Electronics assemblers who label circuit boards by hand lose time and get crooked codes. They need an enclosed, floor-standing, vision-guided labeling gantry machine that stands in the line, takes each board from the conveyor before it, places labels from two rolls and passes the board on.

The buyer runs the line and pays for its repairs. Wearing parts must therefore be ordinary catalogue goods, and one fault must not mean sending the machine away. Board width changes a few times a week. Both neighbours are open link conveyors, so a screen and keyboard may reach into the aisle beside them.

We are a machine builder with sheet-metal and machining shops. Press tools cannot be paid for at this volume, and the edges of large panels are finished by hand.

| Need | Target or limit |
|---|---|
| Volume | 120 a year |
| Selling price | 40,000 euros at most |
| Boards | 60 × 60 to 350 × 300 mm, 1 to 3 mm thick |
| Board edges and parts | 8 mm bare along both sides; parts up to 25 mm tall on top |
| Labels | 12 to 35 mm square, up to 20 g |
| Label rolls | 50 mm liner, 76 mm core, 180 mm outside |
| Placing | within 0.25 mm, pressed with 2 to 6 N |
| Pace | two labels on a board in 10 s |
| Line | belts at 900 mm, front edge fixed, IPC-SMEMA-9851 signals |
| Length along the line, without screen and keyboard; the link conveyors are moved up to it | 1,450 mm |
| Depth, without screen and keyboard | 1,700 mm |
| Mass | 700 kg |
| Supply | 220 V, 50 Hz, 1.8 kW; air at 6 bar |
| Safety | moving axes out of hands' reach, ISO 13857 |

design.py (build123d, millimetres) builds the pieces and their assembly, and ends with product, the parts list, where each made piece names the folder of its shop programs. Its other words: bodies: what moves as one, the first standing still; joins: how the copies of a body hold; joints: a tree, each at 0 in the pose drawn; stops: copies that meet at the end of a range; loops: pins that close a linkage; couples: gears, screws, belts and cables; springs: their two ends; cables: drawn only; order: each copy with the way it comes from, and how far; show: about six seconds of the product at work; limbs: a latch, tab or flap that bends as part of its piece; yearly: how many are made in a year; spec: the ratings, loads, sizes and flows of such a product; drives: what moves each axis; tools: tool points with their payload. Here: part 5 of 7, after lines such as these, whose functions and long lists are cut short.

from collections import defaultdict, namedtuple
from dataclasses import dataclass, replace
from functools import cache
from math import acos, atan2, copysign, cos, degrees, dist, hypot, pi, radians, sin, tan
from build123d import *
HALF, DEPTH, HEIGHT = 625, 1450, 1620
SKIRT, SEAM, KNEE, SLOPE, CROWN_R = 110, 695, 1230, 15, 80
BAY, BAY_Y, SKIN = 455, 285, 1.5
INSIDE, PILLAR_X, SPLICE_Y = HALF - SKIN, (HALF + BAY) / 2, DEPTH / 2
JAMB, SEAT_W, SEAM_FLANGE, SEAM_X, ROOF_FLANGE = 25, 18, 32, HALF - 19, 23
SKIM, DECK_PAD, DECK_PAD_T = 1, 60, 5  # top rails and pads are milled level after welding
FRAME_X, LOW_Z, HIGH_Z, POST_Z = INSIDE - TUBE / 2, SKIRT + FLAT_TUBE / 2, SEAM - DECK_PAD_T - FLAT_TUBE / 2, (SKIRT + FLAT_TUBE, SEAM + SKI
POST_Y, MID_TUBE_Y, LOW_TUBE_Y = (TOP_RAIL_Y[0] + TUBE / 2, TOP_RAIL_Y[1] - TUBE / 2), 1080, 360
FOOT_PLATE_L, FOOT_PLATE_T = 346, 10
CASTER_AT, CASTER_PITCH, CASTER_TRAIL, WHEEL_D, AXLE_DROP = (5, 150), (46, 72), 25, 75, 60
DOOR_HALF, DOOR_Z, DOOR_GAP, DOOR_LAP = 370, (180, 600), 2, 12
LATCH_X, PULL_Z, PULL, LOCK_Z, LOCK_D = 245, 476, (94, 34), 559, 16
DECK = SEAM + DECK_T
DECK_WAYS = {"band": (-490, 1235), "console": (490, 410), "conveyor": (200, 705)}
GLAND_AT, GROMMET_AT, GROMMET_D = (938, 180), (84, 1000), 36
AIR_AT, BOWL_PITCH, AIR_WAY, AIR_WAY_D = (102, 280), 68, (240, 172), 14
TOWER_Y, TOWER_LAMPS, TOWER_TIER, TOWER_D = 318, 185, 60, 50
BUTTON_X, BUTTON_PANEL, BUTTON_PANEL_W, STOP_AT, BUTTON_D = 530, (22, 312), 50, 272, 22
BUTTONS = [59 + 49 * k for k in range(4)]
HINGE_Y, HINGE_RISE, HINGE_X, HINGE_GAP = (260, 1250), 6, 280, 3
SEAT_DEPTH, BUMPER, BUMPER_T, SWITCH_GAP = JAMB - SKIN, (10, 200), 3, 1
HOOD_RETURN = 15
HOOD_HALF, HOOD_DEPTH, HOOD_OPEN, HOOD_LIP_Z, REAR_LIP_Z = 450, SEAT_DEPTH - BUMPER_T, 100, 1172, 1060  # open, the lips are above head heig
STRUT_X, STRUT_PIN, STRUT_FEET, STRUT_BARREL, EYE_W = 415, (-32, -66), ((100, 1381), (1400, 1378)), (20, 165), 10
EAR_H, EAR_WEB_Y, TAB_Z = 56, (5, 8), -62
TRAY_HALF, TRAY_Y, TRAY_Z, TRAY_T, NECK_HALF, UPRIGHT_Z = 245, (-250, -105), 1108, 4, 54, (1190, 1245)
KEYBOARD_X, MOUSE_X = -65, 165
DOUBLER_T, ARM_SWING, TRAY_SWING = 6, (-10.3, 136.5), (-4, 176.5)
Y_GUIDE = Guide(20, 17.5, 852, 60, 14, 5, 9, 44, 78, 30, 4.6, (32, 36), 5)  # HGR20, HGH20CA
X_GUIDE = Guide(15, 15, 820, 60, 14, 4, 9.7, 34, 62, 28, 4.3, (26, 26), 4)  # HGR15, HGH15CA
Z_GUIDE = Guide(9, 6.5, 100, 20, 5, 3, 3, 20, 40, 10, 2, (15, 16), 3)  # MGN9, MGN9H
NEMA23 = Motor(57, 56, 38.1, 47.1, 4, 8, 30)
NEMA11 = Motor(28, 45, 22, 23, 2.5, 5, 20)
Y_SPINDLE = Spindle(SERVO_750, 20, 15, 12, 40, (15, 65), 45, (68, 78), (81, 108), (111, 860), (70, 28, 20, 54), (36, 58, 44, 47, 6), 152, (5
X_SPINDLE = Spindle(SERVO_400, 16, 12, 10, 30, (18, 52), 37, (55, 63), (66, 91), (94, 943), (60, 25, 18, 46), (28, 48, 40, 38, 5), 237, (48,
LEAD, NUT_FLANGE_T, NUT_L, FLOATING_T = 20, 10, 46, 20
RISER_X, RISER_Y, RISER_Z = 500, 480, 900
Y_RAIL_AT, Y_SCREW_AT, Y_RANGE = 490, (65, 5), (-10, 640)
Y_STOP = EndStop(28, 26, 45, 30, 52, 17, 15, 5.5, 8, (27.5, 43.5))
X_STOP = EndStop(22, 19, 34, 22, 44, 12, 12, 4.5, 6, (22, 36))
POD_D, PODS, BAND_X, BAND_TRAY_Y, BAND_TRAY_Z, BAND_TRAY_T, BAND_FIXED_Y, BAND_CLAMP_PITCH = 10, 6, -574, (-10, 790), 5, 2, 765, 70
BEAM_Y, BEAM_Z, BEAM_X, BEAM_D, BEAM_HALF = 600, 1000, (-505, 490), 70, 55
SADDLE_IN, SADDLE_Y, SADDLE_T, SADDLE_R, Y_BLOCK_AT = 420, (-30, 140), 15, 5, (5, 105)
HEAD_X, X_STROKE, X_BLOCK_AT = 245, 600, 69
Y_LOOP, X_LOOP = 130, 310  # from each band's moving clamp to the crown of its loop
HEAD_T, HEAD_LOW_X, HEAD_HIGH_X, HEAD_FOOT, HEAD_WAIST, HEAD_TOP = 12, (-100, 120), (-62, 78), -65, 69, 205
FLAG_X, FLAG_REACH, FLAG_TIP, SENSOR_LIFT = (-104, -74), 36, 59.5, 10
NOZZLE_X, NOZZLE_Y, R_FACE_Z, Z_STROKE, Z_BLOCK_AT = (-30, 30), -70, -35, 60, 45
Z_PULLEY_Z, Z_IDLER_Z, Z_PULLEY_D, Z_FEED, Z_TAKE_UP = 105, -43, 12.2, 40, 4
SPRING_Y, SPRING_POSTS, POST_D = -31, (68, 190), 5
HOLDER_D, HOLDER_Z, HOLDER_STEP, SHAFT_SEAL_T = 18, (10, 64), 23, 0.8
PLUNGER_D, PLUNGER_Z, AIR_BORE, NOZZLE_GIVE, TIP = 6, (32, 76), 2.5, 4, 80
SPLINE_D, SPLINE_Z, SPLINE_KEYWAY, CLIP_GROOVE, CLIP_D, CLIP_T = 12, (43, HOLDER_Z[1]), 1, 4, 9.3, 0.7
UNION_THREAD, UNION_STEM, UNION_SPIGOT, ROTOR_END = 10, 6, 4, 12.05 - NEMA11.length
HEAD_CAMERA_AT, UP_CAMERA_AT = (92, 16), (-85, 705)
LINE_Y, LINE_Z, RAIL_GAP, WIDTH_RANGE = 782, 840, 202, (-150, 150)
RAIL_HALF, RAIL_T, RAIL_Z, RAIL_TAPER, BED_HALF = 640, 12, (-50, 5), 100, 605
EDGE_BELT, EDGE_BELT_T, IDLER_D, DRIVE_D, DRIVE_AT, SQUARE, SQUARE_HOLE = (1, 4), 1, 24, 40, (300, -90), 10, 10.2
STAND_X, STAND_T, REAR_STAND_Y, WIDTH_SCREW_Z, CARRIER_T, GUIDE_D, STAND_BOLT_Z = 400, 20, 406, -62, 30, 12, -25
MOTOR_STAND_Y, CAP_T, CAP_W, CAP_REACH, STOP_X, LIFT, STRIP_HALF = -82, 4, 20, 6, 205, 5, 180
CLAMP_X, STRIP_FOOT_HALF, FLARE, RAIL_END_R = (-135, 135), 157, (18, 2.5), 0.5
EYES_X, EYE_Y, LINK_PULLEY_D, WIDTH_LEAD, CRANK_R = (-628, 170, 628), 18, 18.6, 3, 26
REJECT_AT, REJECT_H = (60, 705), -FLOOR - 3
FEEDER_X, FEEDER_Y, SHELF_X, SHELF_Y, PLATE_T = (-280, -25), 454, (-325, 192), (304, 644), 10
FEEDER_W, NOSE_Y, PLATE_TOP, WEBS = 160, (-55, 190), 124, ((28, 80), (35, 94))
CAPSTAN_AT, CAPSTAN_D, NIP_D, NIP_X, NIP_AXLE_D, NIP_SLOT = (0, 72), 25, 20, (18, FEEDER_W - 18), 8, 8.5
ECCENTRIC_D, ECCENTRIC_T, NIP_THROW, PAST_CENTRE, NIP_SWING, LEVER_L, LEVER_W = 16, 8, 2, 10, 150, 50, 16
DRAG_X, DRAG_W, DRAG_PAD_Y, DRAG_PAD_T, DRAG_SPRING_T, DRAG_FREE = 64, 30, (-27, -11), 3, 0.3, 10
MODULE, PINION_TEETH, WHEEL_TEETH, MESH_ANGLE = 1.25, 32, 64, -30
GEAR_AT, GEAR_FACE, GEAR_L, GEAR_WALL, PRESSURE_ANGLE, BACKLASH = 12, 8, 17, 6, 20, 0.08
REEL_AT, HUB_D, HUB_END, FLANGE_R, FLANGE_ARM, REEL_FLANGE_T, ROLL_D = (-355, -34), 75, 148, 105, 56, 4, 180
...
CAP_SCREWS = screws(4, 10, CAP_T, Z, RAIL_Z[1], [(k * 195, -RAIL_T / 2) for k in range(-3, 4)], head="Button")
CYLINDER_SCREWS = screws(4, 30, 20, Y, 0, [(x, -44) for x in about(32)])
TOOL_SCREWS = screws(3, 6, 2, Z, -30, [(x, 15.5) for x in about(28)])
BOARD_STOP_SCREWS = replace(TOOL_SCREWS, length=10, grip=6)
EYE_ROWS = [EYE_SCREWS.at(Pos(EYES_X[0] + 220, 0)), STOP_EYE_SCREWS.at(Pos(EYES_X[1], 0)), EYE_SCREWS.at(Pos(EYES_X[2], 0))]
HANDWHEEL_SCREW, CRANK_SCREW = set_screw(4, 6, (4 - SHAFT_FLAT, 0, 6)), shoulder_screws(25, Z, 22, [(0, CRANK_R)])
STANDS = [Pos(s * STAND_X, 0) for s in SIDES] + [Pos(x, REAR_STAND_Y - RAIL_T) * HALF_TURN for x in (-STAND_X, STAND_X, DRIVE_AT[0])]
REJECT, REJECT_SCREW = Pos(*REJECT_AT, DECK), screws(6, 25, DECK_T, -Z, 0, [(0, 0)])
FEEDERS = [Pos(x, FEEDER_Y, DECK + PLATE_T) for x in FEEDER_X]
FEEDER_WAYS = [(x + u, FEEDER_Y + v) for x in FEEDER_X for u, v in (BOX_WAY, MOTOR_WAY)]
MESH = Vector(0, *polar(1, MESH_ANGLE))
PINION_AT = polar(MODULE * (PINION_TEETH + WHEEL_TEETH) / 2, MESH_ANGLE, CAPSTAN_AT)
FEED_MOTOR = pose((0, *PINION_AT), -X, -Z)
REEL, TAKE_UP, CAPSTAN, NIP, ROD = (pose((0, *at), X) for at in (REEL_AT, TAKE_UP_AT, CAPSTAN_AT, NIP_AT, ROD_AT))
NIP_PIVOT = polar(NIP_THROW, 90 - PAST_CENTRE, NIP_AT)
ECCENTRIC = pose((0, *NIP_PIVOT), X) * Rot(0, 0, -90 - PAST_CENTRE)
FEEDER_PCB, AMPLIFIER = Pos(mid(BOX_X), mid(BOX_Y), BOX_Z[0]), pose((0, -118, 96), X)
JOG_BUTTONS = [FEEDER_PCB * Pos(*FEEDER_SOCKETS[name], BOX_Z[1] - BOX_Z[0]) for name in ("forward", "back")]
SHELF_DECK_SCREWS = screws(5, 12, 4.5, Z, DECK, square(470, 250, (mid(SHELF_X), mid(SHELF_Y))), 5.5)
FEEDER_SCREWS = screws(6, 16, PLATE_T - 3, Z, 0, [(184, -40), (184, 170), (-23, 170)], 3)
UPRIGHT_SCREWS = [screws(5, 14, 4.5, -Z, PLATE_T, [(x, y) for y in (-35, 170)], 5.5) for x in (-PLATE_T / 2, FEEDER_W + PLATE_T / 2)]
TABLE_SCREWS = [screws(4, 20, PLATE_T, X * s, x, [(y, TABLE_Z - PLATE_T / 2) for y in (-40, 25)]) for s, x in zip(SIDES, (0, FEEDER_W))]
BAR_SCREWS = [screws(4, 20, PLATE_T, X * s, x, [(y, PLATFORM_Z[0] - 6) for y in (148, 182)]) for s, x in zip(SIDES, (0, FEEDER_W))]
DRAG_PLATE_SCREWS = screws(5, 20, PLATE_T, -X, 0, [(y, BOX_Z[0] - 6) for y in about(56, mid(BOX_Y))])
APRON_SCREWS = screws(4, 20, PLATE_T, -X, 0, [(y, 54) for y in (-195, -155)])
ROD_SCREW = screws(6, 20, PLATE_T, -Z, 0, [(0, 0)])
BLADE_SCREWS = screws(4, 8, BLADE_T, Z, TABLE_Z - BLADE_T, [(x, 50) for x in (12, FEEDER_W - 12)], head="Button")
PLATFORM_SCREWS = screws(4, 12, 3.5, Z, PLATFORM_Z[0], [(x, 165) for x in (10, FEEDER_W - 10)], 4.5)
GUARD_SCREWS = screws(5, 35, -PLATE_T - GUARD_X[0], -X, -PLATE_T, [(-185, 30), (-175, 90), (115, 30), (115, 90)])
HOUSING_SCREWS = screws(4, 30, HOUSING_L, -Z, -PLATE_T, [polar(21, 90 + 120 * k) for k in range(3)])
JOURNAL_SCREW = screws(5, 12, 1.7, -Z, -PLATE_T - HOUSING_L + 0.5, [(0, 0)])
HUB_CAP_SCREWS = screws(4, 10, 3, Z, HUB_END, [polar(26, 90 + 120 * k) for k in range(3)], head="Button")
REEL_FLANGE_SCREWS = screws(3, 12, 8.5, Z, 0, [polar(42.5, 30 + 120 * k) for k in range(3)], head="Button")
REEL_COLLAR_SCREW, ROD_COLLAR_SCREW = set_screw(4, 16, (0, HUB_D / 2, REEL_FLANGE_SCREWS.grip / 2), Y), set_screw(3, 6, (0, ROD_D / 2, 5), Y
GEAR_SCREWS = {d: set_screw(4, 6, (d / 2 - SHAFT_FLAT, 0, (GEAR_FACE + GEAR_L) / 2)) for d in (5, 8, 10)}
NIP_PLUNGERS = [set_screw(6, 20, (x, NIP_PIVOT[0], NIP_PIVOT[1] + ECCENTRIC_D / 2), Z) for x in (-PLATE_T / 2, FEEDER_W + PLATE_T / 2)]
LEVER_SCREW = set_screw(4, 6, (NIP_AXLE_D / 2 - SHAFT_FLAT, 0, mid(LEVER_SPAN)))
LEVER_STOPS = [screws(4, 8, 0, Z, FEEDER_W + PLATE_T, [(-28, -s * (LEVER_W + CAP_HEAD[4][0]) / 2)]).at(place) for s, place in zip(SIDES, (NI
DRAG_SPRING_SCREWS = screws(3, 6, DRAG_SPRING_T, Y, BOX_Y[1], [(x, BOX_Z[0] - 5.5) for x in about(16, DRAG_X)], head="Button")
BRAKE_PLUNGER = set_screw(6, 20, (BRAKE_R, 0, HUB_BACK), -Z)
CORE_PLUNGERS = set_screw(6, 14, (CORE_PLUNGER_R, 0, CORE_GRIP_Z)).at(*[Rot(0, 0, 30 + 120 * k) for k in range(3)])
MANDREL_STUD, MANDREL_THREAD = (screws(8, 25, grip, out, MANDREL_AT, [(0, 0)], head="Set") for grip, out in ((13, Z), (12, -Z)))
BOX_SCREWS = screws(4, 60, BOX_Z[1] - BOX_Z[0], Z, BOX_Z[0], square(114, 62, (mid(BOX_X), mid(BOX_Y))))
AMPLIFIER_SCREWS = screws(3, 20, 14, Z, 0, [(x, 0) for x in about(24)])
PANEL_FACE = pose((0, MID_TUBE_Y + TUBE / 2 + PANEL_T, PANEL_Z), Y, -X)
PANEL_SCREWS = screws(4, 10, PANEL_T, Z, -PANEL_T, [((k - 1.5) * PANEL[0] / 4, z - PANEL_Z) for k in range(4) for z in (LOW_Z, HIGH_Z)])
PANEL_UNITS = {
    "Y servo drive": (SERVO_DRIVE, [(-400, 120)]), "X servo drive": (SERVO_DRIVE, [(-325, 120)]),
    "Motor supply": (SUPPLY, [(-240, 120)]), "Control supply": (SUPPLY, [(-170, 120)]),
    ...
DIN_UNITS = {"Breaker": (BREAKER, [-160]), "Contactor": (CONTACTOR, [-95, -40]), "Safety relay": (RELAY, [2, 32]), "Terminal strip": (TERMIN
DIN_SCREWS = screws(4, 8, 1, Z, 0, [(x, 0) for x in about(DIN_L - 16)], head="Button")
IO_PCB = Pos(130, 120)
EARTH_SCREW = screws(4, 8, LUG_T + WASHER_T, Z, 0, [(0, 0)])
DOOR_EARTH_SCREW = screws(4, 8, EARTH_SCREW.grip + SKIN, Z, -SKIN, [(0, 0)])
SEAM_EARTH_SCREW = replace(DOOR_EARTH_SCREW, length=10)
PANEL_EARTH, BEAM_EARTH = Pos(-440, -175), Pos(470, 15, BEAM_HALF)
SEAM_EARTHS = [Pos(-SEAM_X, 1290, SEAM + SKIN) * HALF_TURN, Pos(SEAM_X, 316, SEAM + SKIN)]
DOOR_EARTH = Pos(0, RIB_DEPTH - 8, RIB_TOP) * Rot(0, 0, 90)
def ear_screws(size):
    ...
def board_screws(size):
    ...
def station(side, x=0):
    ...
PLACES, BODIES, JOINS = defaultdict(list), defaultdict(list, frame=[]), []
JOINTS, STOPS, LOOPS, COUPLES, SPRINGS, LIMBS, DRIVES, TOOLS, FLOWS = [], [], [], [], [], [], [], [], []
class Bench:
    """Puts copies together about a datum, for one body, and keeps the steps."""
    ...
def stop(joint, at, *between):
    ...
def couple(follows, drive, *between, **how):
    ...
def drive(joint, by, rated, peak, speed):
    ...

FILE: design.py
def build_base(shop):
    sills = [shop.put("Sill", Z, Pos(-FRAME_X, DEPTH / 2, LOW_Z) * HALF_TURN)]
    low = [shop.put(name, X, Pos(0, y, LOW_Z) * Rot(0, 180, 0), weld=sills) for name, y in (("Cross tube", LOW_TUBE_Y), ("Panel tube", MID_TUBE_Y))]
    sills.append(shop.put("Sill", X, Pos(FRAME_X, DEPTH / 2, LOW_Z), weld=low))
    rails = []
    for side, sill, place in zip(SIDES, sills, (OTHER_RAIL, HOME)):
        posts = [shop.put("Post", Z, Pos(side * FRAME_X, y, mid(POST_Z)) * Rot(0, 0, 90 * side), weld=[sill]) for y in POST_Y]
        rails.append(shop.put("Top rail", Z, place, weld=posts))
    high = [shop.put(name, Z, Pos(0, y, HIGH_Z), 100, weld=rails) for name, y in (("Cross tube", POST_Y[0]), ("Panel tube", MID_TUBE_Y), ("Cross tube", POST_Y[1]))]
    for member, y in zip(high, (POST_Y[0], MID_TUBE_Y, POST_Y[1])):
        shop.put("Deck pad", Z, Pos(0, y, SEAM - DECK_PAD_T), weld=[member])
    for k, place in enumerate(FOOT_PLATES):
        shop.put("Foot plate", -Z, place, weld=[sills[k % 2]])
    shop.put("Floor pan", -Z, Pos(0, 0, SKIRT - SKIN), weld=sills)
    bay, rear = shop.aside(), shop.aside()
    bay_panel, rear_panel = bay.put("Bay panel"), rear.put("Rear panel", place=DOORS[1])
    bay.clinch(AIR_SCREWS.at(AIR_UNIT), bay_panel)
    bay.put("Door frame", Y, DOORS[0], weld=[bay_panel])  # spot welds
    rear.put("Door frame", -Y, DOORS[1], weld=[rear_panel])
    shop.mount(bay, "bay", -Y, 320)
    shop.mount(rear, "rear wall", Y)
    JOINS.append([bay_panel, high[0], "weld"])
    for side, name, rail in zip(SIDES, ("Lower left side", "Lower right side"), rails):
        wall = shop.put(name, X * side, travel=200, weld=[bay_panel, rear_panel, rail])  # stitch welds, ground flush outside
        shop.put("Ledge", Z, Pos(side * PILLAR_X, SKIN + BAY_Y / 2, SEAM - SKIN), weld=[wall, bay_panel])
    for k, (foot, caster) in enumerate(zip(FEET, CASTERS), 1):
        leg = shop.aside(foot)
        name = leg.put("Foot")
        leg.put("Foot nut", Z, Pos(0, 0, SKIRT - FOOT_PLATE_T - 14.8), 90)
        shop.mount(leg, name.lower(), -Z, 80)
        fork = shop.at(caster * Rot(0, 0, copysign(90, caster.position.X))).joint(f"caster {k}", "hinge")
        wheel = fork.joint(f"caster wheel {k}", "hinge", X, (0, -CASTER_TRAIL, -AXLE_DROP))
        shop.step([shop.copy("Caster plate", caster), fork.copy("Caster fork"), wheel.copy("Caster wheel")], -Z)
        shop.screw(CASTER_SCREWS.at(caster))
    for place in FANS:
        shop.put("Fan", turned_by(place, -Z), place, 130, [300 * Z])
        shop.put("Fan guard", turned_by(place, Z), place)
        shop.screw(FAN_SCREWS.at(place))
    shop.put("Mains gland", X, pose((HALF, *GLAND_AT), X))
    shop.put("Gland nut", -X, pose((INSIDE, *GLAND_AT), -X))
    for place in LINE_SOCKETS:
        port = shop.at(DOORS[1] * place)
        port.put("Line socket", Z)
        port.screw(LINE_SOCKET_SCREWS)
        port.step([port.copy("Lock nut", seat * Rot(180, 0, 0)) for seat in LINE_SOCKET_SCREWS.seats], -Z, 20)
    shop.put("Hose grommet", X, pose((-BAY - SKIN, *AIR_WAY), X))
    shop.put("Air unit", X, AIR_UNIT)
    shop.screw(AIR_SCREWS.at(AIR_UNIT), then=[100 * X, -200 * Y])
    for name, way in (("Regulator knob", Z), ("Air gauge", X), ("Hand valve", -Y)):
        shop.put(name, way, AIR_UNIT)


def fit_board(bench, name, size):
    row = board_screws(size)
    bench.step([bench.copy("Board spacer", seat) for seat in row.seats], Z)
    bench.put(name, Z, Pos(0, 0, BOARD_LIFT))
    bench.screw(row)


def fit_earth(bench, row=EARTH_SCREW, then=()):
    bench.put("Toothed washer", Z, travel=14, then=then)
    bench.put("Earth lug", Z, Pos(0, 0, WASHER_T), 14, then)
    bench.screw(row, then=then)


def build_electrics(shop):
    panel = shop.aside(PANEL_FACE)
    panel.put("Electrical plate")
    panel.put("Edge strip", Z, Pos(*PANEL_WAY_AT))
    for name, (size, places) in PANEL_UNITS.items():
        panel.step([panel.copy(name, Pos(*at)) for at in places], Z)
        panel.screw(ear_screws(size).at(*[Pos(*at) for at in places]))
    din = panel.at(Pos(*DIN_AT))
    rail = din.put("Din rail", Z)
    din.screw(DIN_SCREWS)
    for name, (_, places) in DIN_UNITS.items():
        for x in places:
            din.put(name, Z, Pos(x, 0), snap=[rail])
    fit_earth(panel.at(PANEL_EARTH))
    fit_board(panel.at(IO_PCB), "Interface board", IO_BOARD)
    shop.mount(panel, "electrics", Y, 20, then=[600 * Z])
    shop.screw(PANEL_SCREWS.at(PANEL_FACE), then=[WIRING_PLANE * Y, SEAM * Z])


def build_doors(shop):
    for k, place in enumerate(DOORS, 1):
        bench = shop.aside(place)
        door = bench.put("Door")
        bench.put("Door rib", Y, Pos(0, 0, DOOR_Z[0]), weld=[door])  # spot welds
        waist = Pos(0, 0, mid(DOOR_Z))
        bench.put_with_nuts("Door rib", Y, DOOR_EARTH_SCREW.at(waist * DOOR_EARTH), door, waist)
        fit_earth(bench.at(waist * DOOR_EARTH), DOOR_EARTH_SCREW)
        inserts = []
        for hand, x in zip(("left", "right"), about(2 * LATCH_X)):
            bench.put("Flush pull", -Y, Pos(x, 0, PULL_Z), snap=[door])
            lock = bench.at(Pos(x, 0, LOCK_Z))
            inserts.append(lock.joint(f"door {k} {hand} lock", "hinge", Y, range=[0, 90]))
            JOINTS[-1]["holds_by"] = lock.step([lock.copy("Door lock"), inserts[-1].copy("Lock insert")], -Y)
            lock.put("Gland nut", Y, pose((0, SKIN, 0), Y))
        here = shop.at(place)
        here.mount(bench, f"door {k}", (0, -0.26, 1), 12, turn={"at": here.point(0, 0, DOOR_Z[0]), "axis": here.way(X), "angle": 15})
        for insert in inserts:
            lock = shop.at(insert.datum, insert.body)
            lock.put("Lock cam", Y, travel=100, then=[200 * Z])
            lock.screw(CAM_SCREW, then=[turned_by(place, 80 * Y), 200 * Z])


def build_deck(shop):
    bench = shop.aside()
    deck = bench.put("Deck")
    for name, at in [("Small bush", UP_CAMERA_AT)] + [("Large bush", at) for at in DECK_WAYS.values()]:
        bench.put(name, Z, Pos(*at, DECK), press=[deck])
    reject = bench.at(REJECT)
    post = reject.put("Reject post", Z)
    reject.screw(REJECT_SCREW)
    magnet = reject.put("Magnet", Z, Pos(0, 0, REJECT_H - 4), glue=[post])
    reject.put("Reject plate", Z, Pos(0, 0, REJECT_H), magnet=[magnet])
    shop.mount(bench, "deck", Z)
    shop.screw(DECK_SCREWS.at(HOME, OTHER_RAIL))


def build_camera(shop, place, name, way, row):
    bench = shop.aside(place)
    bench.put("Camera mount")
    bench.put("Camera", -Y)
    bench.screw(CAMERA_SCREWS)
    bench.put("Lens", Z)
    here = shop.at(place)
    here.mount(bench, name, way)
    here.screw(row)
    light = shop.aside(place)
    light.put("Light plate")
    light.put("Ring light", Z)
    light.screw(LIGHT_SCREWS)
    here.mount(light, name + " light", Z, 30)
    here.screw(LIGHT_PLATE_SCREWS)


def build_lifter(bench, name, tool, row, stations=(0,)):
    """A clamp strip or board stop on an air cylinder at each station."""
    rods, places = bench.joint(name, "slide", at=(stations[-1], 12, -38), range=[0, LIFT]), [Pos(x, 0) for x in stations]
    for place in places:
        pair = bench.step([bench.copy("Cylinder body", place), rods.copy("Cylinder rods", place)], Y)
    bench.screw(CYLINDER_SCREWS.at(*places))
    rods.put(tool, Y)
    rods.screw(row.at(*places))
    for end in (0, LIFT):
        stop(name, end, *pair)
    drive(name, pair, 70 * len(places), 78 * len(places), 100)  # each has two 10 mm pistons at 5 bar


def build_rail(bench, side, name):
    """A rail with its belt, pulleys, board clamp and the stop for one corner of the board."""
    bench.put(name.capitalize() + " rail")
    at_drive = bench.at(station(side, DRIVE_AT[0]))
    plate = at_drive.put("Drive plate", -Y)
    at_drive.screw(DRIVE_PLATE_SCREWS)
    pulley_body = "conveyor" if side > 0 else bench.joint("rear drive pulley", "hinge", Y, (DRIVE_AT[0], 0, DRIVE_AT[1])).body
    inner = at_drive.bearing("6804", pose((0, -RAIL_T, DRIVE_AT[1]), -Y), Y, plate, pulley_body)
    pulley = at_drive.at(body=pulley_body).put("Drive pulley", Y, pose((0, 0, DRIVE_AT[1]), Y), press=[inner])
    idlers = [bench.joint(f"{name} idler {k}", "hinge", Y, (x, 0, z)) for k, (x, z) in enumerate(IDLERS, 1)]
    wheels = [idler.put("Belt pulley", Y * side, pose((x, 0, z), Y * side)) for idler, (x, z) in zip(idlers, IDLERS)]
    bench.screw(shoulder_screws(10, Y * side, 0, IDLERS))
    belt = bench.wind("Edge belt", Pos(0, side * mid(EDGE_BELT)))
    for k, (idler, wheel) in enumerate(zip(idlers, wheels)):
        couple(idler.body, pulley_body, wheel, pulley, belt=belt, crossed=k > 1)
    build_lifter(bench.at(station(side)), name + " clamp", "Clamp strip", TOOL_SCREWS, CLAMP_X)
    build_lifter(bench.at(station(side, STOP_X)), "board stop" if side > 0 else "rear board stop", "Board stop", BOARD_STOP_SCREWS)
    bench.put("Rail cap", Z, station(side))
    bench.screw(CAP_SCREWS.at(station(side)))
    return pulley


def build_conveyor(shop):
    line, along = shop.aside(LINE), lambda x, y, z: pose((x, y, z), Y)
    turning = line.joint("conveyor", "hinge", Y, (DRIVE_AT[0], 0, DRIVE_AT[1]))
    width = line.joint("width", "slide", Y, (0, RAIL_GAP, DRIVE_AT[1]), range=WIDTH_RANGE)
    build_rail(line, 1, "front")
    for x, row in zip(EYES_X, EYE_ROWS):
        line.put("Stop eye bracket" if x == EYES_X[1] else "Eye bracket", -Z, Pos(x, 0, RAIL_Z[0] - 1.5) * Rot(0, 180 * (x < 0), 0))
        line.screw(row)
        line.step([line.copy("Board eye", Pos(x, EYE_Y, RAIL_Z[0] - 3) * Rot(180, 0, 0))], -Z, 40)
        line.put("Sensor nut", Z, Pos(x, EYE_Y, RAIL_Z[0]), 14)

    def stand(place, way, bush_z):
        bench = line.aside(place)
        name = bench.put("Conveyor stand")
        bench.put("Flanged bush", Y, along(0, STAND_Y[1], bush_z), press=[name])
        line.mount(bench, name.lower(), way)
    carrier_y, spindles = RAIL_GAP + RAIL_T, []
    for side, place in zip(SIDES, STANDS):
        x = side * STAND_X
        stand(place, -Y, WIDTH_SCREW_Z)
        line.screw(STAND_SCREWS.at(place))
        guide = line.put("Width guide", Y, along(x, 0, DRIVE_AT[1]))
        line.screw(GUIDE_SCREW.at(place))
        near = line.put("Width collar", Y, along(x, carrier_y + WIDTH_RANGE[0] - 8, DRIVE_AT[1]), 400, clamp=[guide])
        spindle = line.joint("handwheel" if side > 0 else "left width screw", "hinge", Y, (x, 0, WIDTH_SCREW_Z))
        bench = width.aside()
        carrier = bench.put("Rail carrier", place=REAR_RAIL * station(-1, x))
        bench.put("Guide bush", Y, along(x, carrier_y, DRIVE_AT[1]), press=[carrier])
        screw, nut = bench.step([spindle.copy("Width screw", along(x, 0, WIDTH_SCREW_Z)), bench.copy("Width nut", along(x, carrier_y, WIDTH_SCREW_Z))], Y, 320)
        bench.screw(WIDTH_NUT_SCREW.at(REAR_RAIL * station(-1, x)))
        line.mount(bench, carrier.lower(), Y, 250)
        far = line.put("Width collar", Y, along(x, carrier_y + CARRIER_T + WIDTH_RANGE[1], DRIVE_AT[1]), clamp=[guide])
        spindles.append(spindle)
    couple(spindle.body, "width", screw, nut, ratio=-360 / WIDTH_LEAD, unit=True)  # the handwheel drives, and the left screw moves its nut as well
    stop("width", WIDTH_RANGE[0], carrier, near)
    stop("width", WIDTH_RANGE[1], carrier, far)
    rear = width.aside(REAR_RAIL)
    rear_pulley = build_rail(rear, -1, "rear")
    line.mount(rear, "rear rail", Z, 150)
    width.screw(STAND_SCREWS.at(*[REAR_RAIL * station(-1, s * STAND_X) for s in SIDES]))
    square_shaft = turning.put("Square shaft", Y, along(DRIVE_AT[0], 0, DRIVE_AT[1]), 300)
    couple("rear drive pulley", "conveyor", rear_pulley, square_shaft, ratio=1)
    for place, z in zip(STANDS[2:], (WIDTH_SCREW_Z, WIDTH_SCREW_Z, DRIVE_AT[1])):
        stand(place, Y, z)
        if z == WIDTH_SCREW_Z:
            line.screw(GUIDE_SCREW.at(place))
    link_y, pulleys = REAR_STAND_Y + STAND_T + 3, []
    for side, spindle in zip(SIDES, spindles):
        pulleys.append(spindle.put("Link pulley", Y, place := along(side * STAND_X, link_y, WIDTH_SCREW_Z)))
        spindle.screw(PULLEY_SCREWS[8].at(place))
    couple(spindles[0].body, spindles[1].body, *pulleys, belt=line.wind("Link belt", Pos(0, link_y, WIDTH_SCREW_Z)))
    wheel = spindles[1].at(pose((STAND_X, STAND_Y[0] - 2, WIDTH_SCREW_Z), -Y))
    wheel.put("Handwheel", Z)
    wheel.screw(HANDWHEEL_SCREW)
    wheel.at(CRANK_SCREW.seats[0]).joint("crank knob", "hinge").put("Crank knob", Z)
    wheel.screw(CRANK_SCREW)
    shop.mount(line, "conveyor", Z, 200)
    shop.screw(STAND_FOOT_SCREWS.at(*STANDS).at(LINE))
    motor = shop.at(LINE * station(1, DRIVE_AT[0]))
    sleeve = motor.at(body="conveyor").put("Line coupling", -Y, LINE_MOTOR, clamp=[square_shaft])
    motor.put("Motor stand", -Y)
    motor.screw(MOTOR_STAND_SCREWS)
    pair = motor.at(LINE_MOTOR).motor("Nema23", "conveyor", flange_screws(NEMA23))
    JOINS.append([sleeve, pair[1], "clamp"])
    drive("conveyor", pair, 1, 1.2, degrees(400 / (DRIVE_D / 2)))


def build_guide(bench, axis, g, blocks, moving):
    """A rail about the bench's datum; gives its blocks."""
    bench.put(axis + " rail", Z)
    bench.screw(rail_screws(g))
    return [bench.at(body=moving).put(axis + " block", Y, Pos(0, y), g.length / 2 - y + g.block_l) for y in sorted(blocks)]


def fit_end_stop(shop, s, place, bracket, name):
    """A bracket with its buffer; gives the buffer."""
    bench = shop.aside(place)
    group = bench.put(bracket)
    cushion = bench.put(name, Y)
    bench.screw(buffer_screw(s))
    shop.at(place).mount(bench, group.lower(), Z)
    shop.screw(stop_screws(s).at(place))
    return cushion


def build_spindle(bench, axis, s, moving, ratio):
    """The ball screw with its nut and supports, about the motor's face."""
    turning = bench.joint(moving + " screw", "hinge").body
    aside = bench.aside()
    screw, nut = aside.at(body=turning), aside.at(body=moving)
    pair = aside.step([screw.copy(axis + " ball screw"), nut.copy(axis + " ball nut")])
    nut.put(axis + " nut housing", Z, travel=s.thread[1])
    nut.screw(nut_screws(s))
    for end, way in (("fixed", -Z), ("floating", Z)):
        rings = aside.step([aside.copy(f"{axis} {end} support"), screw.copy(f"{axis} {end} ring")], way, 80)[1]
    JOINS.append([rings, pair[0], "press"])  # the floating ring; the locknut clamps the fixed ones
    screw.put(axis + " locknut", -Z)
    screw.put(axis + " coupling", -Z, clamp=[pair[0]])
    bench.mount(aside, moving + " spindle", Y)
    bench.screw(fixed_screws(s), floating_screws(s))
    couple(turning, moving, *pair, ratio=ratio * 360 / LEAD, unit=True)


def fit_servo(bench, axis, s, moving, torque):
    pair = bench.motor(axis + " servo", moving + " screw", flange_screws(s.motor))
    JOINS.append([axis + " coupling-1", pair[1], "clamp"])
    thrust = 0.9 * 2000 * pi * torque / LEAD
    drive(moving, pair, thrust, 3 * thrust, 3000 / 60 * LEAD)


def fit_sensors(bench, places):
    bench.step([bench.copy("Axis sensor", place) for place in places], turned_by(places[0], Z), 30)
    bench.screw(SENSOR_SCREW.at(*places))


def fit_band_clamp(bench, place, row=CLAMP_SCREWS):
    bench.put("Band clamp", Z, place)
    bench.screw(row.at(place))
    if row is CLAMP_BOLTS:
        bench.step([bench.copy("Lock nut", seat * Rot(180, 0, 90)) for seat in row.at(place).seats], -Z, 12)


def build_gantry(shop):
    beam = shop.at(BEAM).joint("y", "slide", Y, range=Y_RANGE)
    left, right = (shop.at(place) for place in RISERS)
    for riser, name in ((left, "Left bridge"), (right, "Right bridge")):
        riser.dowel("Deck-1", LEG_FOOT_DOWELS.at(*LEGS))
        legs = riser.step([riser.copy("Riser leg", place) for place in LEGS], Z)
        riser.screw(LEG_FOOT_SCREWS.at(*LEGS))
        for leg, place in zip(legs, LEGS):
            riser.dowel(leg, LEG_TOP_DOWEL.at(place))
        riser.put(name, Z)
        riser.screw(LEG_TOP_SCREWS.at(*LEGS))
        build_guide(riser.at(Y_RAIL), "Y", Y_GUIDE, [BEAM_Y + y - RISER_Y - Y_RAIL_AT for y in Y_BLOCK_AT], "y")
    ends = [fit_end_stop(right, Y_STOP, Y_STOPS[0], "Front stop", "Buffer")]  # on the driven side, where the screw and rotor bring half of the 25 J
    right.put("Rear stop", Y)
    right.screw(REAR_STOP_SCREWS)
    ends.append(right.put("Buffer", -Y, Y_STOPS[1]))
    right.screw(buffer_screw(Y_STOP).at(Y_STOPS[1]))
    for at, cushion in zip(Y_RANGE, ends):
        stop("y", at, "Right saddle-1", cushion)
    right.dowel("Right bridge-1", *SHELF_DOWELS, Y_PLATE_DOWELS)
    for name, row in zip(("Front shelf", "Rear shelf"), SHELF_SCREWS):
        right.put(name, X)
        right.screw(row)
    right.put("Screw guard", Z)
    right.screw(*SCREW_GUARD_SCREWS)
    build_spindle(right.at(Y_DRIVE), "Y", Y_SPINDLE, "y", -1)
    right.put("Y motor plate", -Y)
    right.screw(Y_PLATE_SCREWS)
    fit_servo(right.at(Y_DRIVE), "Y", Y_SPINDLE, "y", 2.4)
    fit_sensors(right, Y_SENSORS)
    left.put("Y band tray", -X)
    left.screw(Y_TRAY_SCREWS)
    fit_band_clamp(left, Y_CLAMP, CLAMP_BOLTS)
    for side, name in zip(SIDES, ("Left saddle", "Right saddle")):
        beam.dowel(beam.put(name, Z), BEAM_DOWELS[side])
        beam.screw(block_screws(Y_GUIDE).at(*Y_BLOCKS[side]))
    right.at(Y_DRIVE, "y").screw(housing_screws(Y_SPINDLE))
    bench = beam.aside()
    bench.put("Beam")
    x_range = about(X_STROKE, -HEAD_X)
    head = beam.at(HEAD).joint("x", "slide", X, range=x_range)
    for rail in X_RAILS:
        build_guide(bench.at(rail), "X", X_GUIDE, about(2 * X_BLOCK_AT, HEAD_X), "x")
    beam.mount(bench, "beam", Z)
    beam.screw(*BEAM_SCREWS.values())
    build_spindle(beam.at(X_DRIVE), "X", X_SPINDLE, "x", 1)
    for at, place in zip(x_range, X_STOPS):
        stop("x", at, "Head plate-1", fit_end_stop(beam, X_STOP, place, "X stop", "X buffer"))
    beam.dowel("Beam-1", X_PLATE_DOWELS)
    beam.put("X motor plate", X)
    beam.screw(X_PLATE_SCREWS)
    fit_servo(beam.at(X_DRIVE), "X", X_SPINDLE, "x", 1.27)
    fit_sensors(beam, X_SENSORS)
    fit_earth(beam.at(BEAM_EARTH))
    for name, way, row, *clamp in (("Band gusset", -Y, GUSSET_SCREWS, GUSSET_CLAMP), ("X band tray", Y, X_TRAY_SCREWS, X_CLAMP, CLAMP_BOLTS)):
        beam.put(name, way)
        beam.screw(row)
        fit_band_clamp(beam, *clamp)
    head.put("Head plate", -Y)
    head.screw(block_screws(X_GUIDE).at(*X_BLOCKS), housing_screws(X_SPINDLE).at(X_DRIVE).seen_from(HEAD))
    head.put("X flag", Z)
    head.screw(FLAG_SCREWS)
    return head


def build_nozzle(bench, n):
    """The R motor with its sprung vacuum nozzle; z points down from the motor's face."""
    spindle = bench.joint(f"r{n}", "hinge", range=[-180, 180])
    pair = bench.motor("Nema11", spindle.body, NEMA11_SCREWS)
    drive(spindle.body, pair, 0.08, 0.09, 720)
    spindle.put("Shaft seal", -Z, Pos(0, 0, ROTOR_END + UNION_SPIGOT + SHAFT_SEAL_T / 2), 25)
    bench.step([bench.copy("Rotary union"), spindle.copy("Union spindle")], -Z, 25)
    aside = spindle.aside()
    nozzle = aside.joint(f"nozzle {n}", "slide", -Z, (0, 0, TIP), range=[0, NOZZLE_GIVE])
    nut, plunger = aside.step([aside.copy("Spline nut"), nozzle.copy("Nozzle plunger")])
    clip = nozzle.put("Plunger clip", -X, Pos(0, 0, SPLINE_Z[0] - CLIP_T), 12)
    cup = nozzle.put("Suction cup", Z, press=[plunger])
    spring = aside.put("Nozzle spring", -Z, Pos(0, 0, HOLDER_STEP))
    holder = aside.put("Nozzle holder", -Z)
    aside.screw(HOLDER_SCREWS[1])
    aside.put("Shaft seal", -Z, Pos(0, 0, NEMA11.reach + SHAFT_SEAL_T / 2), 20)
    spindle.mount(aside, f"nozzle {n}", Z, 20)
    spindle.screw(HOLDER_SCREWS[0])
    stop(nozzle.body, 0, clip, nut)
    stop(nozzle.body, NOZZLE_GIVE, clip, holder)
    SPRINGS.append({"copy": spring, "from": [spindle.body, bench.point(0, 0, HOLDER_STEP)], "to": [nozzle.body, bench.point(0, 0, PLUNGER_Z[0])]})
    TOOLS.append({"on": cup, "at": bench.point(0, 0, TIP), "payload_kg": 0.02})
    FLOWS.append({"of": "air", "bar": -0.7, "in": bench.point(0, 0, TIP - 0.4), "out": bench.point(0, 0, -NEMA11.length - 17), "bore": 2})


def build_head(head):
    for n, place in enumerate(Z_UNITS, 1):
        unit = head.at(place)
        slide = unit.joint(f"z{n}", "slide", at=(0, NOZZLE_Y, 0), range=[-Z_STROKE, 0])
        runner, = build_guide(unit.at(Z_RAIL), "Z", Z_GUIDE, [Z_STROKE / 2], slide.body)
        for at, end in zip((-Z_STROKE, 0), unit.screw(Z_STOP_SCREWS)):
            stop(slide.body, at, runner, end)
        rotor = unit.at(Z_MOTOR).joint(f"z{n} pulley", "hinge")
        pair = unit.at(Z_MOTOR).motor("Nema17", rotor.body, NEMA17_SCREWS)
        drive(slide.body, pair, 0.4 * 2000 * pi / Z_FEED, 0.45 * 2000 * pi / Z_FEED, 400)
        pulley = rotor.put("Z pulley", Z, on_shaft := Pos(0, 0, HEAD_T + 0.5))
        rotor.screw(PULLEY_SCREWS[5].at(on_shaft))
        idler = unit.at(Z_IDLER_PIN.seats[0]).joint(f"z{n} idler", "hinge")
        wheel = idler.put("Z idler", Z)
        unit.screw(Z_IDLER_PIN)
        belt = unit.wind("Z belt")
        unit.put("Sensor spacer", -Y, Z_SENSOR)
        unit.put("Axis sensor", -Y, Z_SENSOR * Pos(0, 0, SENSOR_LIFT))
        unit.screw(Z_SENSOR_SCREW)
        slide.put("Z slide", -Y)
        slide.screw(block_screws(Z_GUIDE).at(Z_BLOCK))
        slide.put("Slide foot", -Z, travel=30)
        slide.screw(SLIDE_FOOT_SCREWS)
        clamp = slide.put("Belt clamp", -Y)
        slide.screw(BELT_CLAMP_SCREWS)
        couple(rotor.body, slide.body, pulley, clamp, belt=belt, ratio=-360 / Z_FEED)
        couple(idler.body, rotor.body, wheel, pulley, belt=belt)
        slide.put("Short post", -Y, POST_THREADS[0].seats[0])
        unit.put("Long post", -Y, POST_THREADS[1].seats[0])
        low, high = SPRING_POSTS[0] + POST_D / 2, SPRING_POSTS[1] - POST_D / 2
        spring = unit.put("Lift spring", -X, Pos(0, SPRING_Y, low), 15)
        SPRINGS.append({"copy": spring, "from": [unit.body, unit.point(0, SPRING_Y, high)], "to": [slide.body, unit.point(0, SPRING_Y, low)]})
        build_nozzle(slide.at(R_MOTOR), n)
        unit.put("Ejector", Y, EJECTOR)
        unit.screw(EJECTOR_SCREWS.at(EJECTOR))
    build_camera(head, HEAD_CAMERA, "head camera", -Y, MOUNT_SCREWS)
    head.put("Head cover", -Y, travel=70)
    head.screw(*COVER_SCREWS)
    head.put("Band arm", Z)
    head.screw(BAND_ARM_SCREWS)
    fit_band_clamp(head, HEAD_CLAMP)

def build_feeder_spindle(bench, name, piece):
    """A reel or take-up spindle in its two bearings; z points across the web."""
    turning = bench.joint(name, "hinge")
    housing = bench.put("Spindle housing", -Z)
    bench.screw(HOUSING_SCREWS)
    width = BEARINGS["6001"][2]
    spindle = turning.put(piece, Z, press=[bench.bearing("6001", Pos(0, 0, -PLATE_T - width), Z, housing, name)])
    turning.put("Bearing spacer", -Z, Pos(0, 0, width - PLATE_T - HOUSING_L))
    JOINS.append([bench.bearing("6001", Pos(0, 0, -PLATE_T - HOUSING_L), -Z, housing, name), spindle, "press"])
    turning.put("Journal washer", -Z, JOURNAL_SCREW.seats[0])
    turning.screw(JOURNAL_SCREW)
    return turning, spindle


def build_feeder(shop, n, place, web, loaded):
    bench = shop.aside(place)
    bench.put("Feeder shoe")
    plate = bench.put("Feeder plate", Z)
    bench.screw(UPRIGHT_SCREWS[0])
    feed = bench.at(pose((0, *CAPSTAN_AT), X, MESH)).joint(f"feed {n}", "hinge")
    motor = bench.at(FEED_MOTOR)
    rotor = bench.at(pose((0, *PINION_AT), -X, -MESH) * Rot(0, 0, 180 + 180 / PINION_TEETH)).joint(f"feed {n} rotor", "hinge", -Z)
    pair = motor.step([motor.copy("Nema23 stator"), rotor.copy("Nema23 rotor")], -Z, 45)
    motor.screw(flange_screws(NEMA23))
    drive(feed.body, pair, 1.9, 2.3, degrees(150 / (CAPSTAN_D / 2)))
    near = bench.bearing("6000", CAPSTAN * Pos(0, 0, -BEARINGS["6000"][2]), X, plate, feed.body)
    capstan = feed.put("Capstan", Z, press=[near])
    take_up, spindle = build_feeder_spindle(bench.at(TAKE_UP), f"take-up {n}", "Take up spindle")
    take_up.screw(MANDREL_STUD)
    clip = take_up.put("Liner clip", Z, travel=160, clamp=[take_up.put("Take up mandrel", Z)])
    couple(take_up.body, feed.body, spindle, capstan, belt=bench.wind("Take up belt"))  # the belt slips as the liner's coil grows
    for name, row in (("Web table", TABLE_SCREWS[0]), ("Platform bar", BAR_SCREWS[0]), ("Web apron", APRON_SCREWS)):
        bench.put(name, X)
        bench.screw(row)
    bench.put("Fibre head", -Z, Pos(*LABEL_EYE, PLATFORM_Z[0] - 12), 20)
    bench.put("Label amplifier", X, AMPLIFIER)
    bench.screw(AMPLIFIER_SCREWS.at(AMPLIFIER))
    lever = bench.at(body=bench.joint(f"nip lever {n}", "hinge", X, (0, *NIP_PIVOT), range=[0, NIP_SWING]).body)  # the eccentrics also float in their slots
    release, roller = JOINTS[-1], lever.aside()
    axle = roller.put("Nip axle", place=NIP)
    roller.put("Nip eccentric", -X, ECCENTRIC * Pos(0, 0, 0.2 - NIP_SLOT), press=[axle])
    nip = roller.at(NIP).joint(f"nip {n}", "hinge")
    couple(nip.body, feed.body, nip.put("Nip roller", Z, travel=200), capstan, friction=True)
    eccentric = roller.put("Nip eccentric", X, ECCENTRIC * Pos(0, 0, FEEDER_W + NIP_SLOT - 0.2) * Rot(180, 0, 0), press=[axle])
    bench.mount(roller, f"nip roller {n}", X, 200)
    nose = bench.aside()
    far = nose.bearing("6000", CAPSTAN * Pos(0, 0, FEEDER_W), -X, nose.put("Nose plate"), feed.body)
    bench.mount(nose, f"nose {n}", X)
    JOINS.append([far, capstan, "press"])
    bench.screw(UPRIGHT_SCREWS[1], TABLE_SCREWS[1], BAR_SCREWS[1])
    plungers = bench.step([bench.copy("Nip plunger", row.seats[0] * Pos(0, 0, row.length)) for row in NIP_PLUNGERS], Z)
    release["holds_by"] = [plungers[1], eccentric]
    handle = lever.put("Nip lever", X, NIP)
    lever.screw(LEVER_SCREW.at(NIP))
    for at, row in zip(release["range"], LEVER_STOPS):
        stop(lever.body, at, handle, *bench.screw(row))
    for name, row in (("Peel blade", BLADE_SCREWS), ("Label platform", PLATFORM_SCREWS)):
        bench.put(name, Z)
        bench.screw(row)
    gears = []
    for holder, name, seat, hole in ((feed, "Feed wheel", Pos(0, 0, -GEAR_AT) * Rot(180, 0, 0), 10), (rotor, "Feed pinion", Pos(0, 0, GEAR_AT), 8)):
        gears.append(holder.at(seat).put(name, Z))
        holder.screw(GEAR_SCREWS[hole].at(seat))
    couple(rotor.body, feed.body, *gears[::-1], ratio=-WHEEL_TEETH / PINION_TEETH)
    rod = bench.at(ROD)
    rod.put("Guide rod", Z)
    rod.screw(ROD_SCREW)
    for z in (web[0] - 10, web[1]):
        rod.put("Web collar", Z, Pos(0, 0, z), ROD_L)
        rod.screw(ROD_COLLAR_SCREW.at(Pos(0, 0, z)))
    box = bench.aside()
    box.put("Drag plate")
    leaf = box.put("Drag spring", Y)
    box.screw(DRAG_SPRING_SCREWS)
    LIMBS.append({"name": f"drag {n}", "of": leaf, "with": [box.put("Drag pad", -Z, glue=[leaf])], "box": [[0, BOX_Y[1] + 4, TABLE_Z], [FEEDER_W, 10, BOX_Z[0]]],
                  "at": box.point(DRAG_X, BOX_Y[1] + 4, TABLE_Z + DRAG_PAD_T), "axis": box.way(X), "range": [0, 6]})
    fit_board(box.at(FEEDER_PCB), "Feeder board", FEEDER_BOARD)
    box.step([box.copy("Box spacer", seat) for seat in BOX_SCREWS.seats], Z)
    lid = box.aside()
    lid.put("Control box")
    for button in JOG_BUTTONS:
        lid.put("Jog button", Z, button)
        lid.put("Sensor nut", -Z, button * Pos(0, 0, -BOX_WALL - 4))
    box.mount(lid, f"control box {n}", Z)
    box.screw(BOX_SCREWS)
    bench.mount(box, f"web drag {n}", Z)
    bench.screw(DRAG_PLATE_SCREWS)
    reel, hub = build_feeder_spindle(bench.at(REEL), f"reel {n}", "Reel hub")
    JOINTS[-1]["holds_by"] = [bench.put("Reel brake", -X, REEL * BRAKE_PLUNGER.seats[0] * Pos(0, 0, BRAKE_PLUNGER.length)), hub]
    reel.put("Hub cap", Z)
    reel.screw(HUB_CAP_SCREWS)
    for k, seat in enumerate((Pos(0, 0, web[0] - REEL_FLANGE_T) * Rot(0, 180, 0), Pos(0, 0, web[1] + REEL_FLANGE_T))):
        for hole in CORE_PLUNGERS.seats * k:
            reel.step([reel.copy("Core plunger", hole), reel.copy("Core ball", hole)], turned_by(hole, Z), 20)
        if k and loaded:
            reel.put("Label roll", Z, travel=HUB_END)
        cheek = reel.aside(seat)
        name = cheek.put("Reel collar")
        cheek.put("Reel flange", -Z)
        cheek.screw(REEL_FLANGE_SCREWS)
        reel.mount(cheek, name.lower(), Z, HUB_END)
        reel.at(seat * REEL_COLLAR_SCREW.seats[0]).put("Thumb screw", Z, travel=20)
    bench.step([bench.copy("Guard spacer", seat) for seat in GUARD_SCREWS.seats], -X)
    guard = bench.aside()
    guard.put("Gear shroud", X, weld=[guard.put("Gear guard")])
    bench.mount(guard, f"gear guard {n}", -X)
    bench.screw(GUARD_SCREWS)
    if loaded:
        JOINS.append([bench.wind("Label web", how="threaded"), f"Web table-{n}", "rests"])  # it runs on with the capstan, held by the pad and the nip
    shop.mount(bench, f"feeder {n}", Z, 4, then=[-700 * Y])
    shop.screw(FEEDER_SCREWS.at(place))


def build_feeders(shop):
    shelf = shop.put("Feeder shelf", -Y, travel=400)
    shop.screw(SHELF_DECK_SCREWS)
    for at in FEEDER_WAYS:
        shop.put("Small bush", Z, Pos(*at, DECK + PLATE_T), press=[shelf])
    for n, (place, web) in enumerate(zip(FEEDERS, WEBS), 1):
        build_feeder(shop, n, place, web, loaded=n == 1)


def through_front(side):
    return [-70 * Z, -side * 80 * X, -DEPTH * Y]


def fit_controls(bench):
    panel, under_web = bench.at(BUTTON_FACE), [-300 * Z, 200 * Y, -200 * X]
    panel.put("Button backing", -Z, travel=15, then=under_web)
    panel.screw(BACKING_SCREWS)
    panel.put("Button panel", Z)
    for y in (*BUTTONS, STOP_AT):
        panel.put("Stop button" if y == STOP_AT else "Push button", Z, Pos(0, y, SKIN))
        panel.put("Button nut", -Z, Pos(0, y, -SKIN - 7), 40, under_web)
    switch = bench.at(ISOLATOR_FACE)
    isolator = switch.put("Isolator", -Z)
    switch.put("Isolator plate", Z)
    switch.screw(ISOLATOR_SCREWS)
    switch.put("Isolator knob", Z, press=[isolator])  # pushed into the switch's rotor, which it turns a quarter turn
    tower = bench.at(TOWER)
    tower.step([tower.copy("Tower pole"), *[tower.copy(name, Pos(0, 0, TOWER_LAMPS + k * TOWER_TIER)) for k, name in enumerate(("Green tier", "Amber tier", "Red tier", "Tower cap"))]], Z)
    tower.screw(TOWER_SCREWS)


def build_side(shop, k, side, hand):
    """One welded side of the upper housing; corner welds are ground flush."""
    bench = shop.aside()
    wall = bench.put(f"Upper {hand} side")
    bench.put("Window frame", X * -side, WINDOWS[k], weld=[wall])  # spot welds
    for turn in (HOME, HALF_TURN):
        bench.put("Port collar", X * -side, PORTS[k] * turn, weld=[wall])
    if side > 0:
        bench.put("Wall doubler", -X, WALL_BRACKET, weld=[wall])
    front = bench.put_with_nuts("Right pillar", -X, TOWER_SCREWS.at(TOWER), wall) if side > 0 else bench.put("Left pillar", X, weld=[wall])
    rear = bench.put("Rear pillar", X * -side, Pos(side * mid((BAY, INSIDE)), 0), weld=[wall, front])
    for end, pillar, foot in zip(("Front", "Rear"), (front, rear), STRUT_FEET):
        anchor = pose((side * BAY, *foot), X * -side)
        seats = [seat for row in (ROOF_SCREWS[k], BACK_SCREWS[k], ANCHOR_SCREWS.at(anchor)) for seat in row.seats if (seat.position.Y < SPLICE_Y) == (end == "Front")]
        post = bench.put_with_nuts(end + " jamb", X * -side, replace(ANCHOR_SCREWS, seats=seats), pillar, Pos(side * (BAY + SKIN / 2), 0))
        bench.put(end + " seat", X * -side, Pos(side * (BAY - SEAT_W / 2), 0), weld=[post])
        bench.put("Strut web", Z, Pos(side * mid((BAY + SKIN, INSIDE)), *foot), EAR_H + 4, [-200 * side * X], weld=[post, wall])
    if side > 0:
        fit_controls(bench)
    for foot in STRUT_FEET:
        anchor = bench.at(pose((side * BAY, *foot), X * -side))
        anchor.put("Strut anchor", Z)
        anchor.screw(ANCHOR_SCREWS)
    bench.put("Side pane", X * side, WINDOWS[k])
    bench.screw(PANE_SCREWS.at(WINDOWS[k]))
    shop.mount(bench, hand + " housing", X * side, 250)
    inward = [40 * Z, -180 * side * X]
    fit_earth(shop.at(SEAM_EARTHS[k]), SEAM_EARTH_SCREW, [*inward, 1000 * Z])
    shop.screw(SEAM_SCREWS[k], then=[*inward, -100 * Y, 1000 * Z])


def build_hood(shop, k, end, stands_open):
    hinge, (foot_y, foot_z) = shop.at(HINGES[k]), STRUT_FEET[k]
    foot = tuple((HINGES[k].inverse() * Pos(0, foot_y, foot_z)).position)[1:]
    arm, base = hypot(*STRUT_PIN), hypot(*foot)
    past_centre = atan2(*foot) - atan2(*STRUT_PIN)  # so the struts also hold the hood shut
    swing = round(degrees(past_centre + acos((arm ** 2 + base ** 2 - STRUT_L ** 2) / (2 * arm * base))), 2)
    hood = hinge.joint(f"{end.lower()} hood", "hinge", -X, range=[-stands_open, swing - stands_open]).at(Rot(-stands_open, 0, 0))
    joint, bench = JOINTS[-1], hood.aside()
    skin = bench.put(end + " hood")
    face = bench.at(HOOD_FACES[k])
    face.clinch(HOOD_PANE_SCREWS[k], skin)
    bench.put("Hinge bar", -Z, travel=40, weld=[skin])
    cheeks = [bench.put(end + " cheek", X * side, Pos(side * (HOOD_HALF - SKIN / 2), 0), weld=[skin]) for side in SIDES]
    for side, cheek in zip(SIDES, cheeks) if end == "Front" else ():
        bench.put("Hood return", (0, 1, -1), Pos(side * (HOOD_HALF - SKIN - HOOD_RETURN / 2), 0), weld=[cheek])
    face.put(end + " pane", Z)
    face.screw(HOOD_PANE_SCREWS[k])
    handle = bench.put("Hood handle", -Y, HOOD_LIPS[k])
    bench.screw(HANDLE_SCREWS.at(HOOD_LIPS[k]))
    JOINS.append([bench.wind(end + " strap", HOOD_LIPS[k], how="threaded"), handle, "glue"])  # the loop bears the pull; the glue keeps it from sliding
    bench.step([bench.copy("Strut bracket", place) for place in BRACKETS], -Z)
    bench.screw(BRACKET_SCREWS.at(*BRACKETS))
    bumpers = [hinge.at(HOOD_FACES[k]).put("Hood bumper", Z, Pos(side * (HOOD_HALF - 1), 20, -SEAT_DEPTH), glue=[f"{end} seat-{n}"])
               for side, n in zip(SIDES, (2, 1) if k else (1, 2))]
    hinge.mount(bench, hood.body, (0, -1, 1), 200)
    for side, bracket in zip(SIDES, BRACKETS):
        hinge.step([hinge.copy("Fixed leaf", Pos(side * HINGE_X, 0) * HALF_TURN), hood.copy("Moving leaf", Pos(side * HINGE_X, 0))], (0, 0.5, 1))
        anchor, onward = hinge.at(pose((side * BAY, *foot), X * -side)), through_front(-side) if k else ()
        top, low = Vector(hood.point(side * STRUT_X, *STRUT_PIN)), Vector(hinge.point(side * STRUT_X, *foot))
        name = f"{end.lower()} strut {(3 + side) // 2}"
        barrel = shop.at(pose(top, (low - top).normalized()), hood.body).joint(name, "hinge", X)
        rod = shop.at(pose(low, (top - low).normalized()), name).joint(name + " rod", "slide")
        pair = anchor.step([barrel.copy("Strut barrel"), rod.copy("Strut rod")], turned_by(anchor.datum.inverse(), -Z), 30, onward)
        hood.screw(BRACKET_PIN.at(bracket), then=onward)
        anchor.screw(ANCHOR_PIN, then=onward)
        LOOPS.append({"between": [rod.body, "frame"], "at": rod.point(0, 0, 0), "axis": [1, 0, 0]})
    hinge.screw(HINGE_SCREWS.at(HALF_TURN))
    hood.screw(HINGE_SCREWS)
    joint["holds_by"] = pair  # the gas pressure of both struts holds it open, not friction
    stop(hood.body, joint["range"][0], cheeks[0], bumpers[0])
    stop(hood.body, joint["range"][1], *pair)
    switch = hinge.at(SWITCHES[k])
    switch.put("Hood switch", -Z)
    switch.screw(SWITCH_SCREWS)


def build_housing(shop):
    for k, (side, hand) in enumerate(zip(SIDES, ("left", "right"))):
        build_side(shop, k, side, hand)
    bench = shop.aside()
    roof = bench.put("Roof")
    for hinge in HINGES:
        bench.put("Hinge bar", -Z, hinge * HALF_TURN, weld=[roof])
    bench.step([bench.copy("Chamber lamp", place) for place in LAMPS], -Z)
    bench.screw(LAMP_SCREWS.at(*LAMPS))
    shop.mount(bench, "roof", Z)
    shop.put("Back panel", Y)
    shop.screw(*BACK_SCREWS)
    for side, row in zip(SIDES, ROOF_SCREWS):
        shop.screw(row, then=through_front(side))
    build_hood(shop, 0, "Front", HOOD_OPEN)
    build_hood(shop, 1, "Rear", 0)


def fit_pivot(bench, row, link):
    """A through bolt whose lock nut sets the friction of the last joint."""
    JOINTS[-1]["holds_by"] = [*bench.screw(row), link]
    bench.at(row.seats[0]).put("Pivot nut", -Z, Rot(180, 0, 0), 14)


def build_console(shop):
    shop.put("Grommet", X, pose((INSIDE, *GROMMET_AT), X))
    shop.put("Wall bracket", X, WALL_BRACKET)
    shop.screw(WALL_SCREWS.at(WALL_BRACKET))
    arm = shop.joint("console arm", "hinge", at=tuple(ARM.position), range=ARM_SWING)
    link = arm.put("Console arm", Z, ARM)
    fit_pivot(shop, PIVOT_SCREWS[0].at(ARM), link)
    console = arm.joint("console", "hinge", at=tuple(ARM.position + ARM_REACH), range=TRAY_SWING)
    desk = console.at(CONSOLE)
    desk.put("Swivel block", Z, SWIVEL)
    fit_pivot(console, PIVOT_SCREWS[1].at(ARM), link)
    tray = desk.put("Keyboard tray", -Y)
    desk.screw(SWIVEL_SCREWS.at(SWIVEL))
    desk.at(VESA_FACE).put("Monitor", Z)
    desk.screw(VESA_SCREWS.at(VESA_FACE))
    desk.put("Keyboard", Z, Pos(KEYBOARD_X, mid(TRAY_Y), TRAY_Z), rests=[tray])
    desk.put("Mouse", Z, Pos(MOUSE_X, mid(TRAY_Y) - 15, TRAY_Z), rests=[tray])


SHOP = Bench()
build_base(SHOP)
build_electrics(SHOP)
build_doors(SHOP)
build_deck(SHOP)
build_conveyor(SHOP)
build_camera(SHOP, UP_CAMERA, "upward camera", Z, MOUNT_FOOT_SCREWS)
build_feeders(SHOP)
build_head(build_gantry(SHOP))
build_housing(SHOP)
build_console(SHOP)


# ---------------------------------------------------------------- cables and air lines
# They run in ducts and ties, and those of one pod lie side by side; each is drawn alone, on the middle of its way
CABLES, TAKEN = [], defaultdict(int)
POWER, SIGNAL, AIR, EARTH = "black rubber", "#55585c plastic", "#2a7fd4 plastic", "#7fb52a plastic"


def lead(d, finish, *way):
    """A cable through corners (x, y, z) or (x, y, z, radius); a body's name among them says what carries the next ones."""
    body, corners, through = "frame", [], []
    for item in way:
        if isinstance(item, str):
            body = item
        else:
            corners.append((body, Vector(*item[:3]), (item[3:] or [BEND_RATIO * d])[0]))
    ways = [(b[1] - a[1]).normalized() for a, b in zip(corners, corners[1:])]
    for (body, corner, radius), before, after in zip(corners, ways[:1] + ways, ways + ways[-1:]):
        reach = radius * tan(radians(before.get_angle(after)) / 2)
        for at, heading in ((corner - before * reach, before), (corner + after * reach, after)):
            if not through or dist(tuple(at), through[-1][1]) > 1:
                through.append([body, [round(v, 1) for v in at], [round(v, 3) for v in heading]])
    CABLES.append({"d": d, "finish": finish, "through": through})


def on(place, *points):
    return [tuple((place * Pos(*p)).position) for p in points]


def next_place(name, across, pitch):
    """The next free place in a hole or on a row of sockets, from the middle outward."""
    row, column = divmod(TAKEN[name], across)
    TAKEN[name] += 1
    return [pitch * ((k + 1) // 2) * (-1) ** k for k in (column, row)]


def socket(name, k=0):
    """From the wiring plane behind the electrical plate into a unit's socket, or into a plug of the interface board."""
    if name in IO_SOCKETS:
        place, at, depth = PANEL_FACE * IO_PCB, IO_SOCKETS[name], BOARD_LIFT + BOARD_T
    elif name in PANEL_UNITS:
        place, at, depth = PLACES[name][k], next_place((name, k), {"Computer": 3, "Valve manifold": 5}.get(name, 1), 14), PANEL_UNITS[name][0][2]
    else:
        place, at, depth = PLACES[name][k], next_place((name, k), {"Terminal strip": 4, "Safety relay": 3}.get(name, 1), 7), DIN_UNITS[name][0][2]
    return on(place, (*at, WIRING_PLANE), (*at, depth))


def patch(d, finish, source, *loads):
    for load in loads:
        lead(d, finish, *socket(*source)[::-1], *socket(*load))


def below(x, y):
    """Under the deck, and through the window of the electrical plate."""
    u, v = next_place("window", 7, 11)
    return [(x, y, UNDER_DECK + v), *on(PANEL_FACE * Pos(*PANEL_WAY_AT), (u, v, -130), (u, v, 130))]


def down(way, z):
    x, y = (a + b for a, b in zip(DECK_WAYS[way], next_place(way, 5, 9)))
    return [(x, y, z), *([(x, y, UNDER_DECK)] if way == "band" else below(x, y))]


def motor_lead(name, k, m, reach):
    return on(PLACES[name + " stator"][k], *[(0, m.flange / 2 + 6 + out, 11 - m.length) for out in (0, reach)])


def sensor_lead(place, reach=12):
    return on(place, (0, -6, 6), (0, -6 - reach, 6))


def rolling_loop(moving, fixed, clamps, reach, pod):
    """Through one pod of a flat band, from its moving clamp to its fixed one."""
    u = (pod - (PODS - 1) / 2) * POD_D
    (start, top), (end,) = on(clamps[0], (u, 0, POD_D / 2), (u, -reach, POD_D / 2)), on(clamps[1], (u, 0, POD_D / 2))
    radius = (top[2] - end[2]) / 2
    return [moving, start, (*top, radius), (*top[:2], end[2], radius), fixed, end]


def y_band(pod):
    return rolling_loop("y", "frame", (BEAM * GUSSET_CLAMP, RISERS[0] * Y_CLAMP), Y_LOOP, pod)


def x_band(pod):
    return rolling_loop("x", "y", (BEAM * HEAD * HEAD_CLAMP, BEAM * X_CLAMP), X_LOOP, pod)


def from_beam(pod, y, z):
    (x, _, top), (_, end, low) = y_band(pod)[1], y_band(pod)[-1]
    return [(x, y, z), (x, y, top), *y_band(pod), (x, end + 70, low), (x, end + 70, low - 90), *down("band", DECK + 50)]


def from_head(pod):
    (x, y, top), low = x_band(pod)[1], x_band(pod)[-1][2]
    return [(x - 75, y, top - 42), (x - 75, y, top), *x_band(pod), (y_band(pod)[1][0], y, low), *from_beam(pod, BEAM_Y + 30, low)]
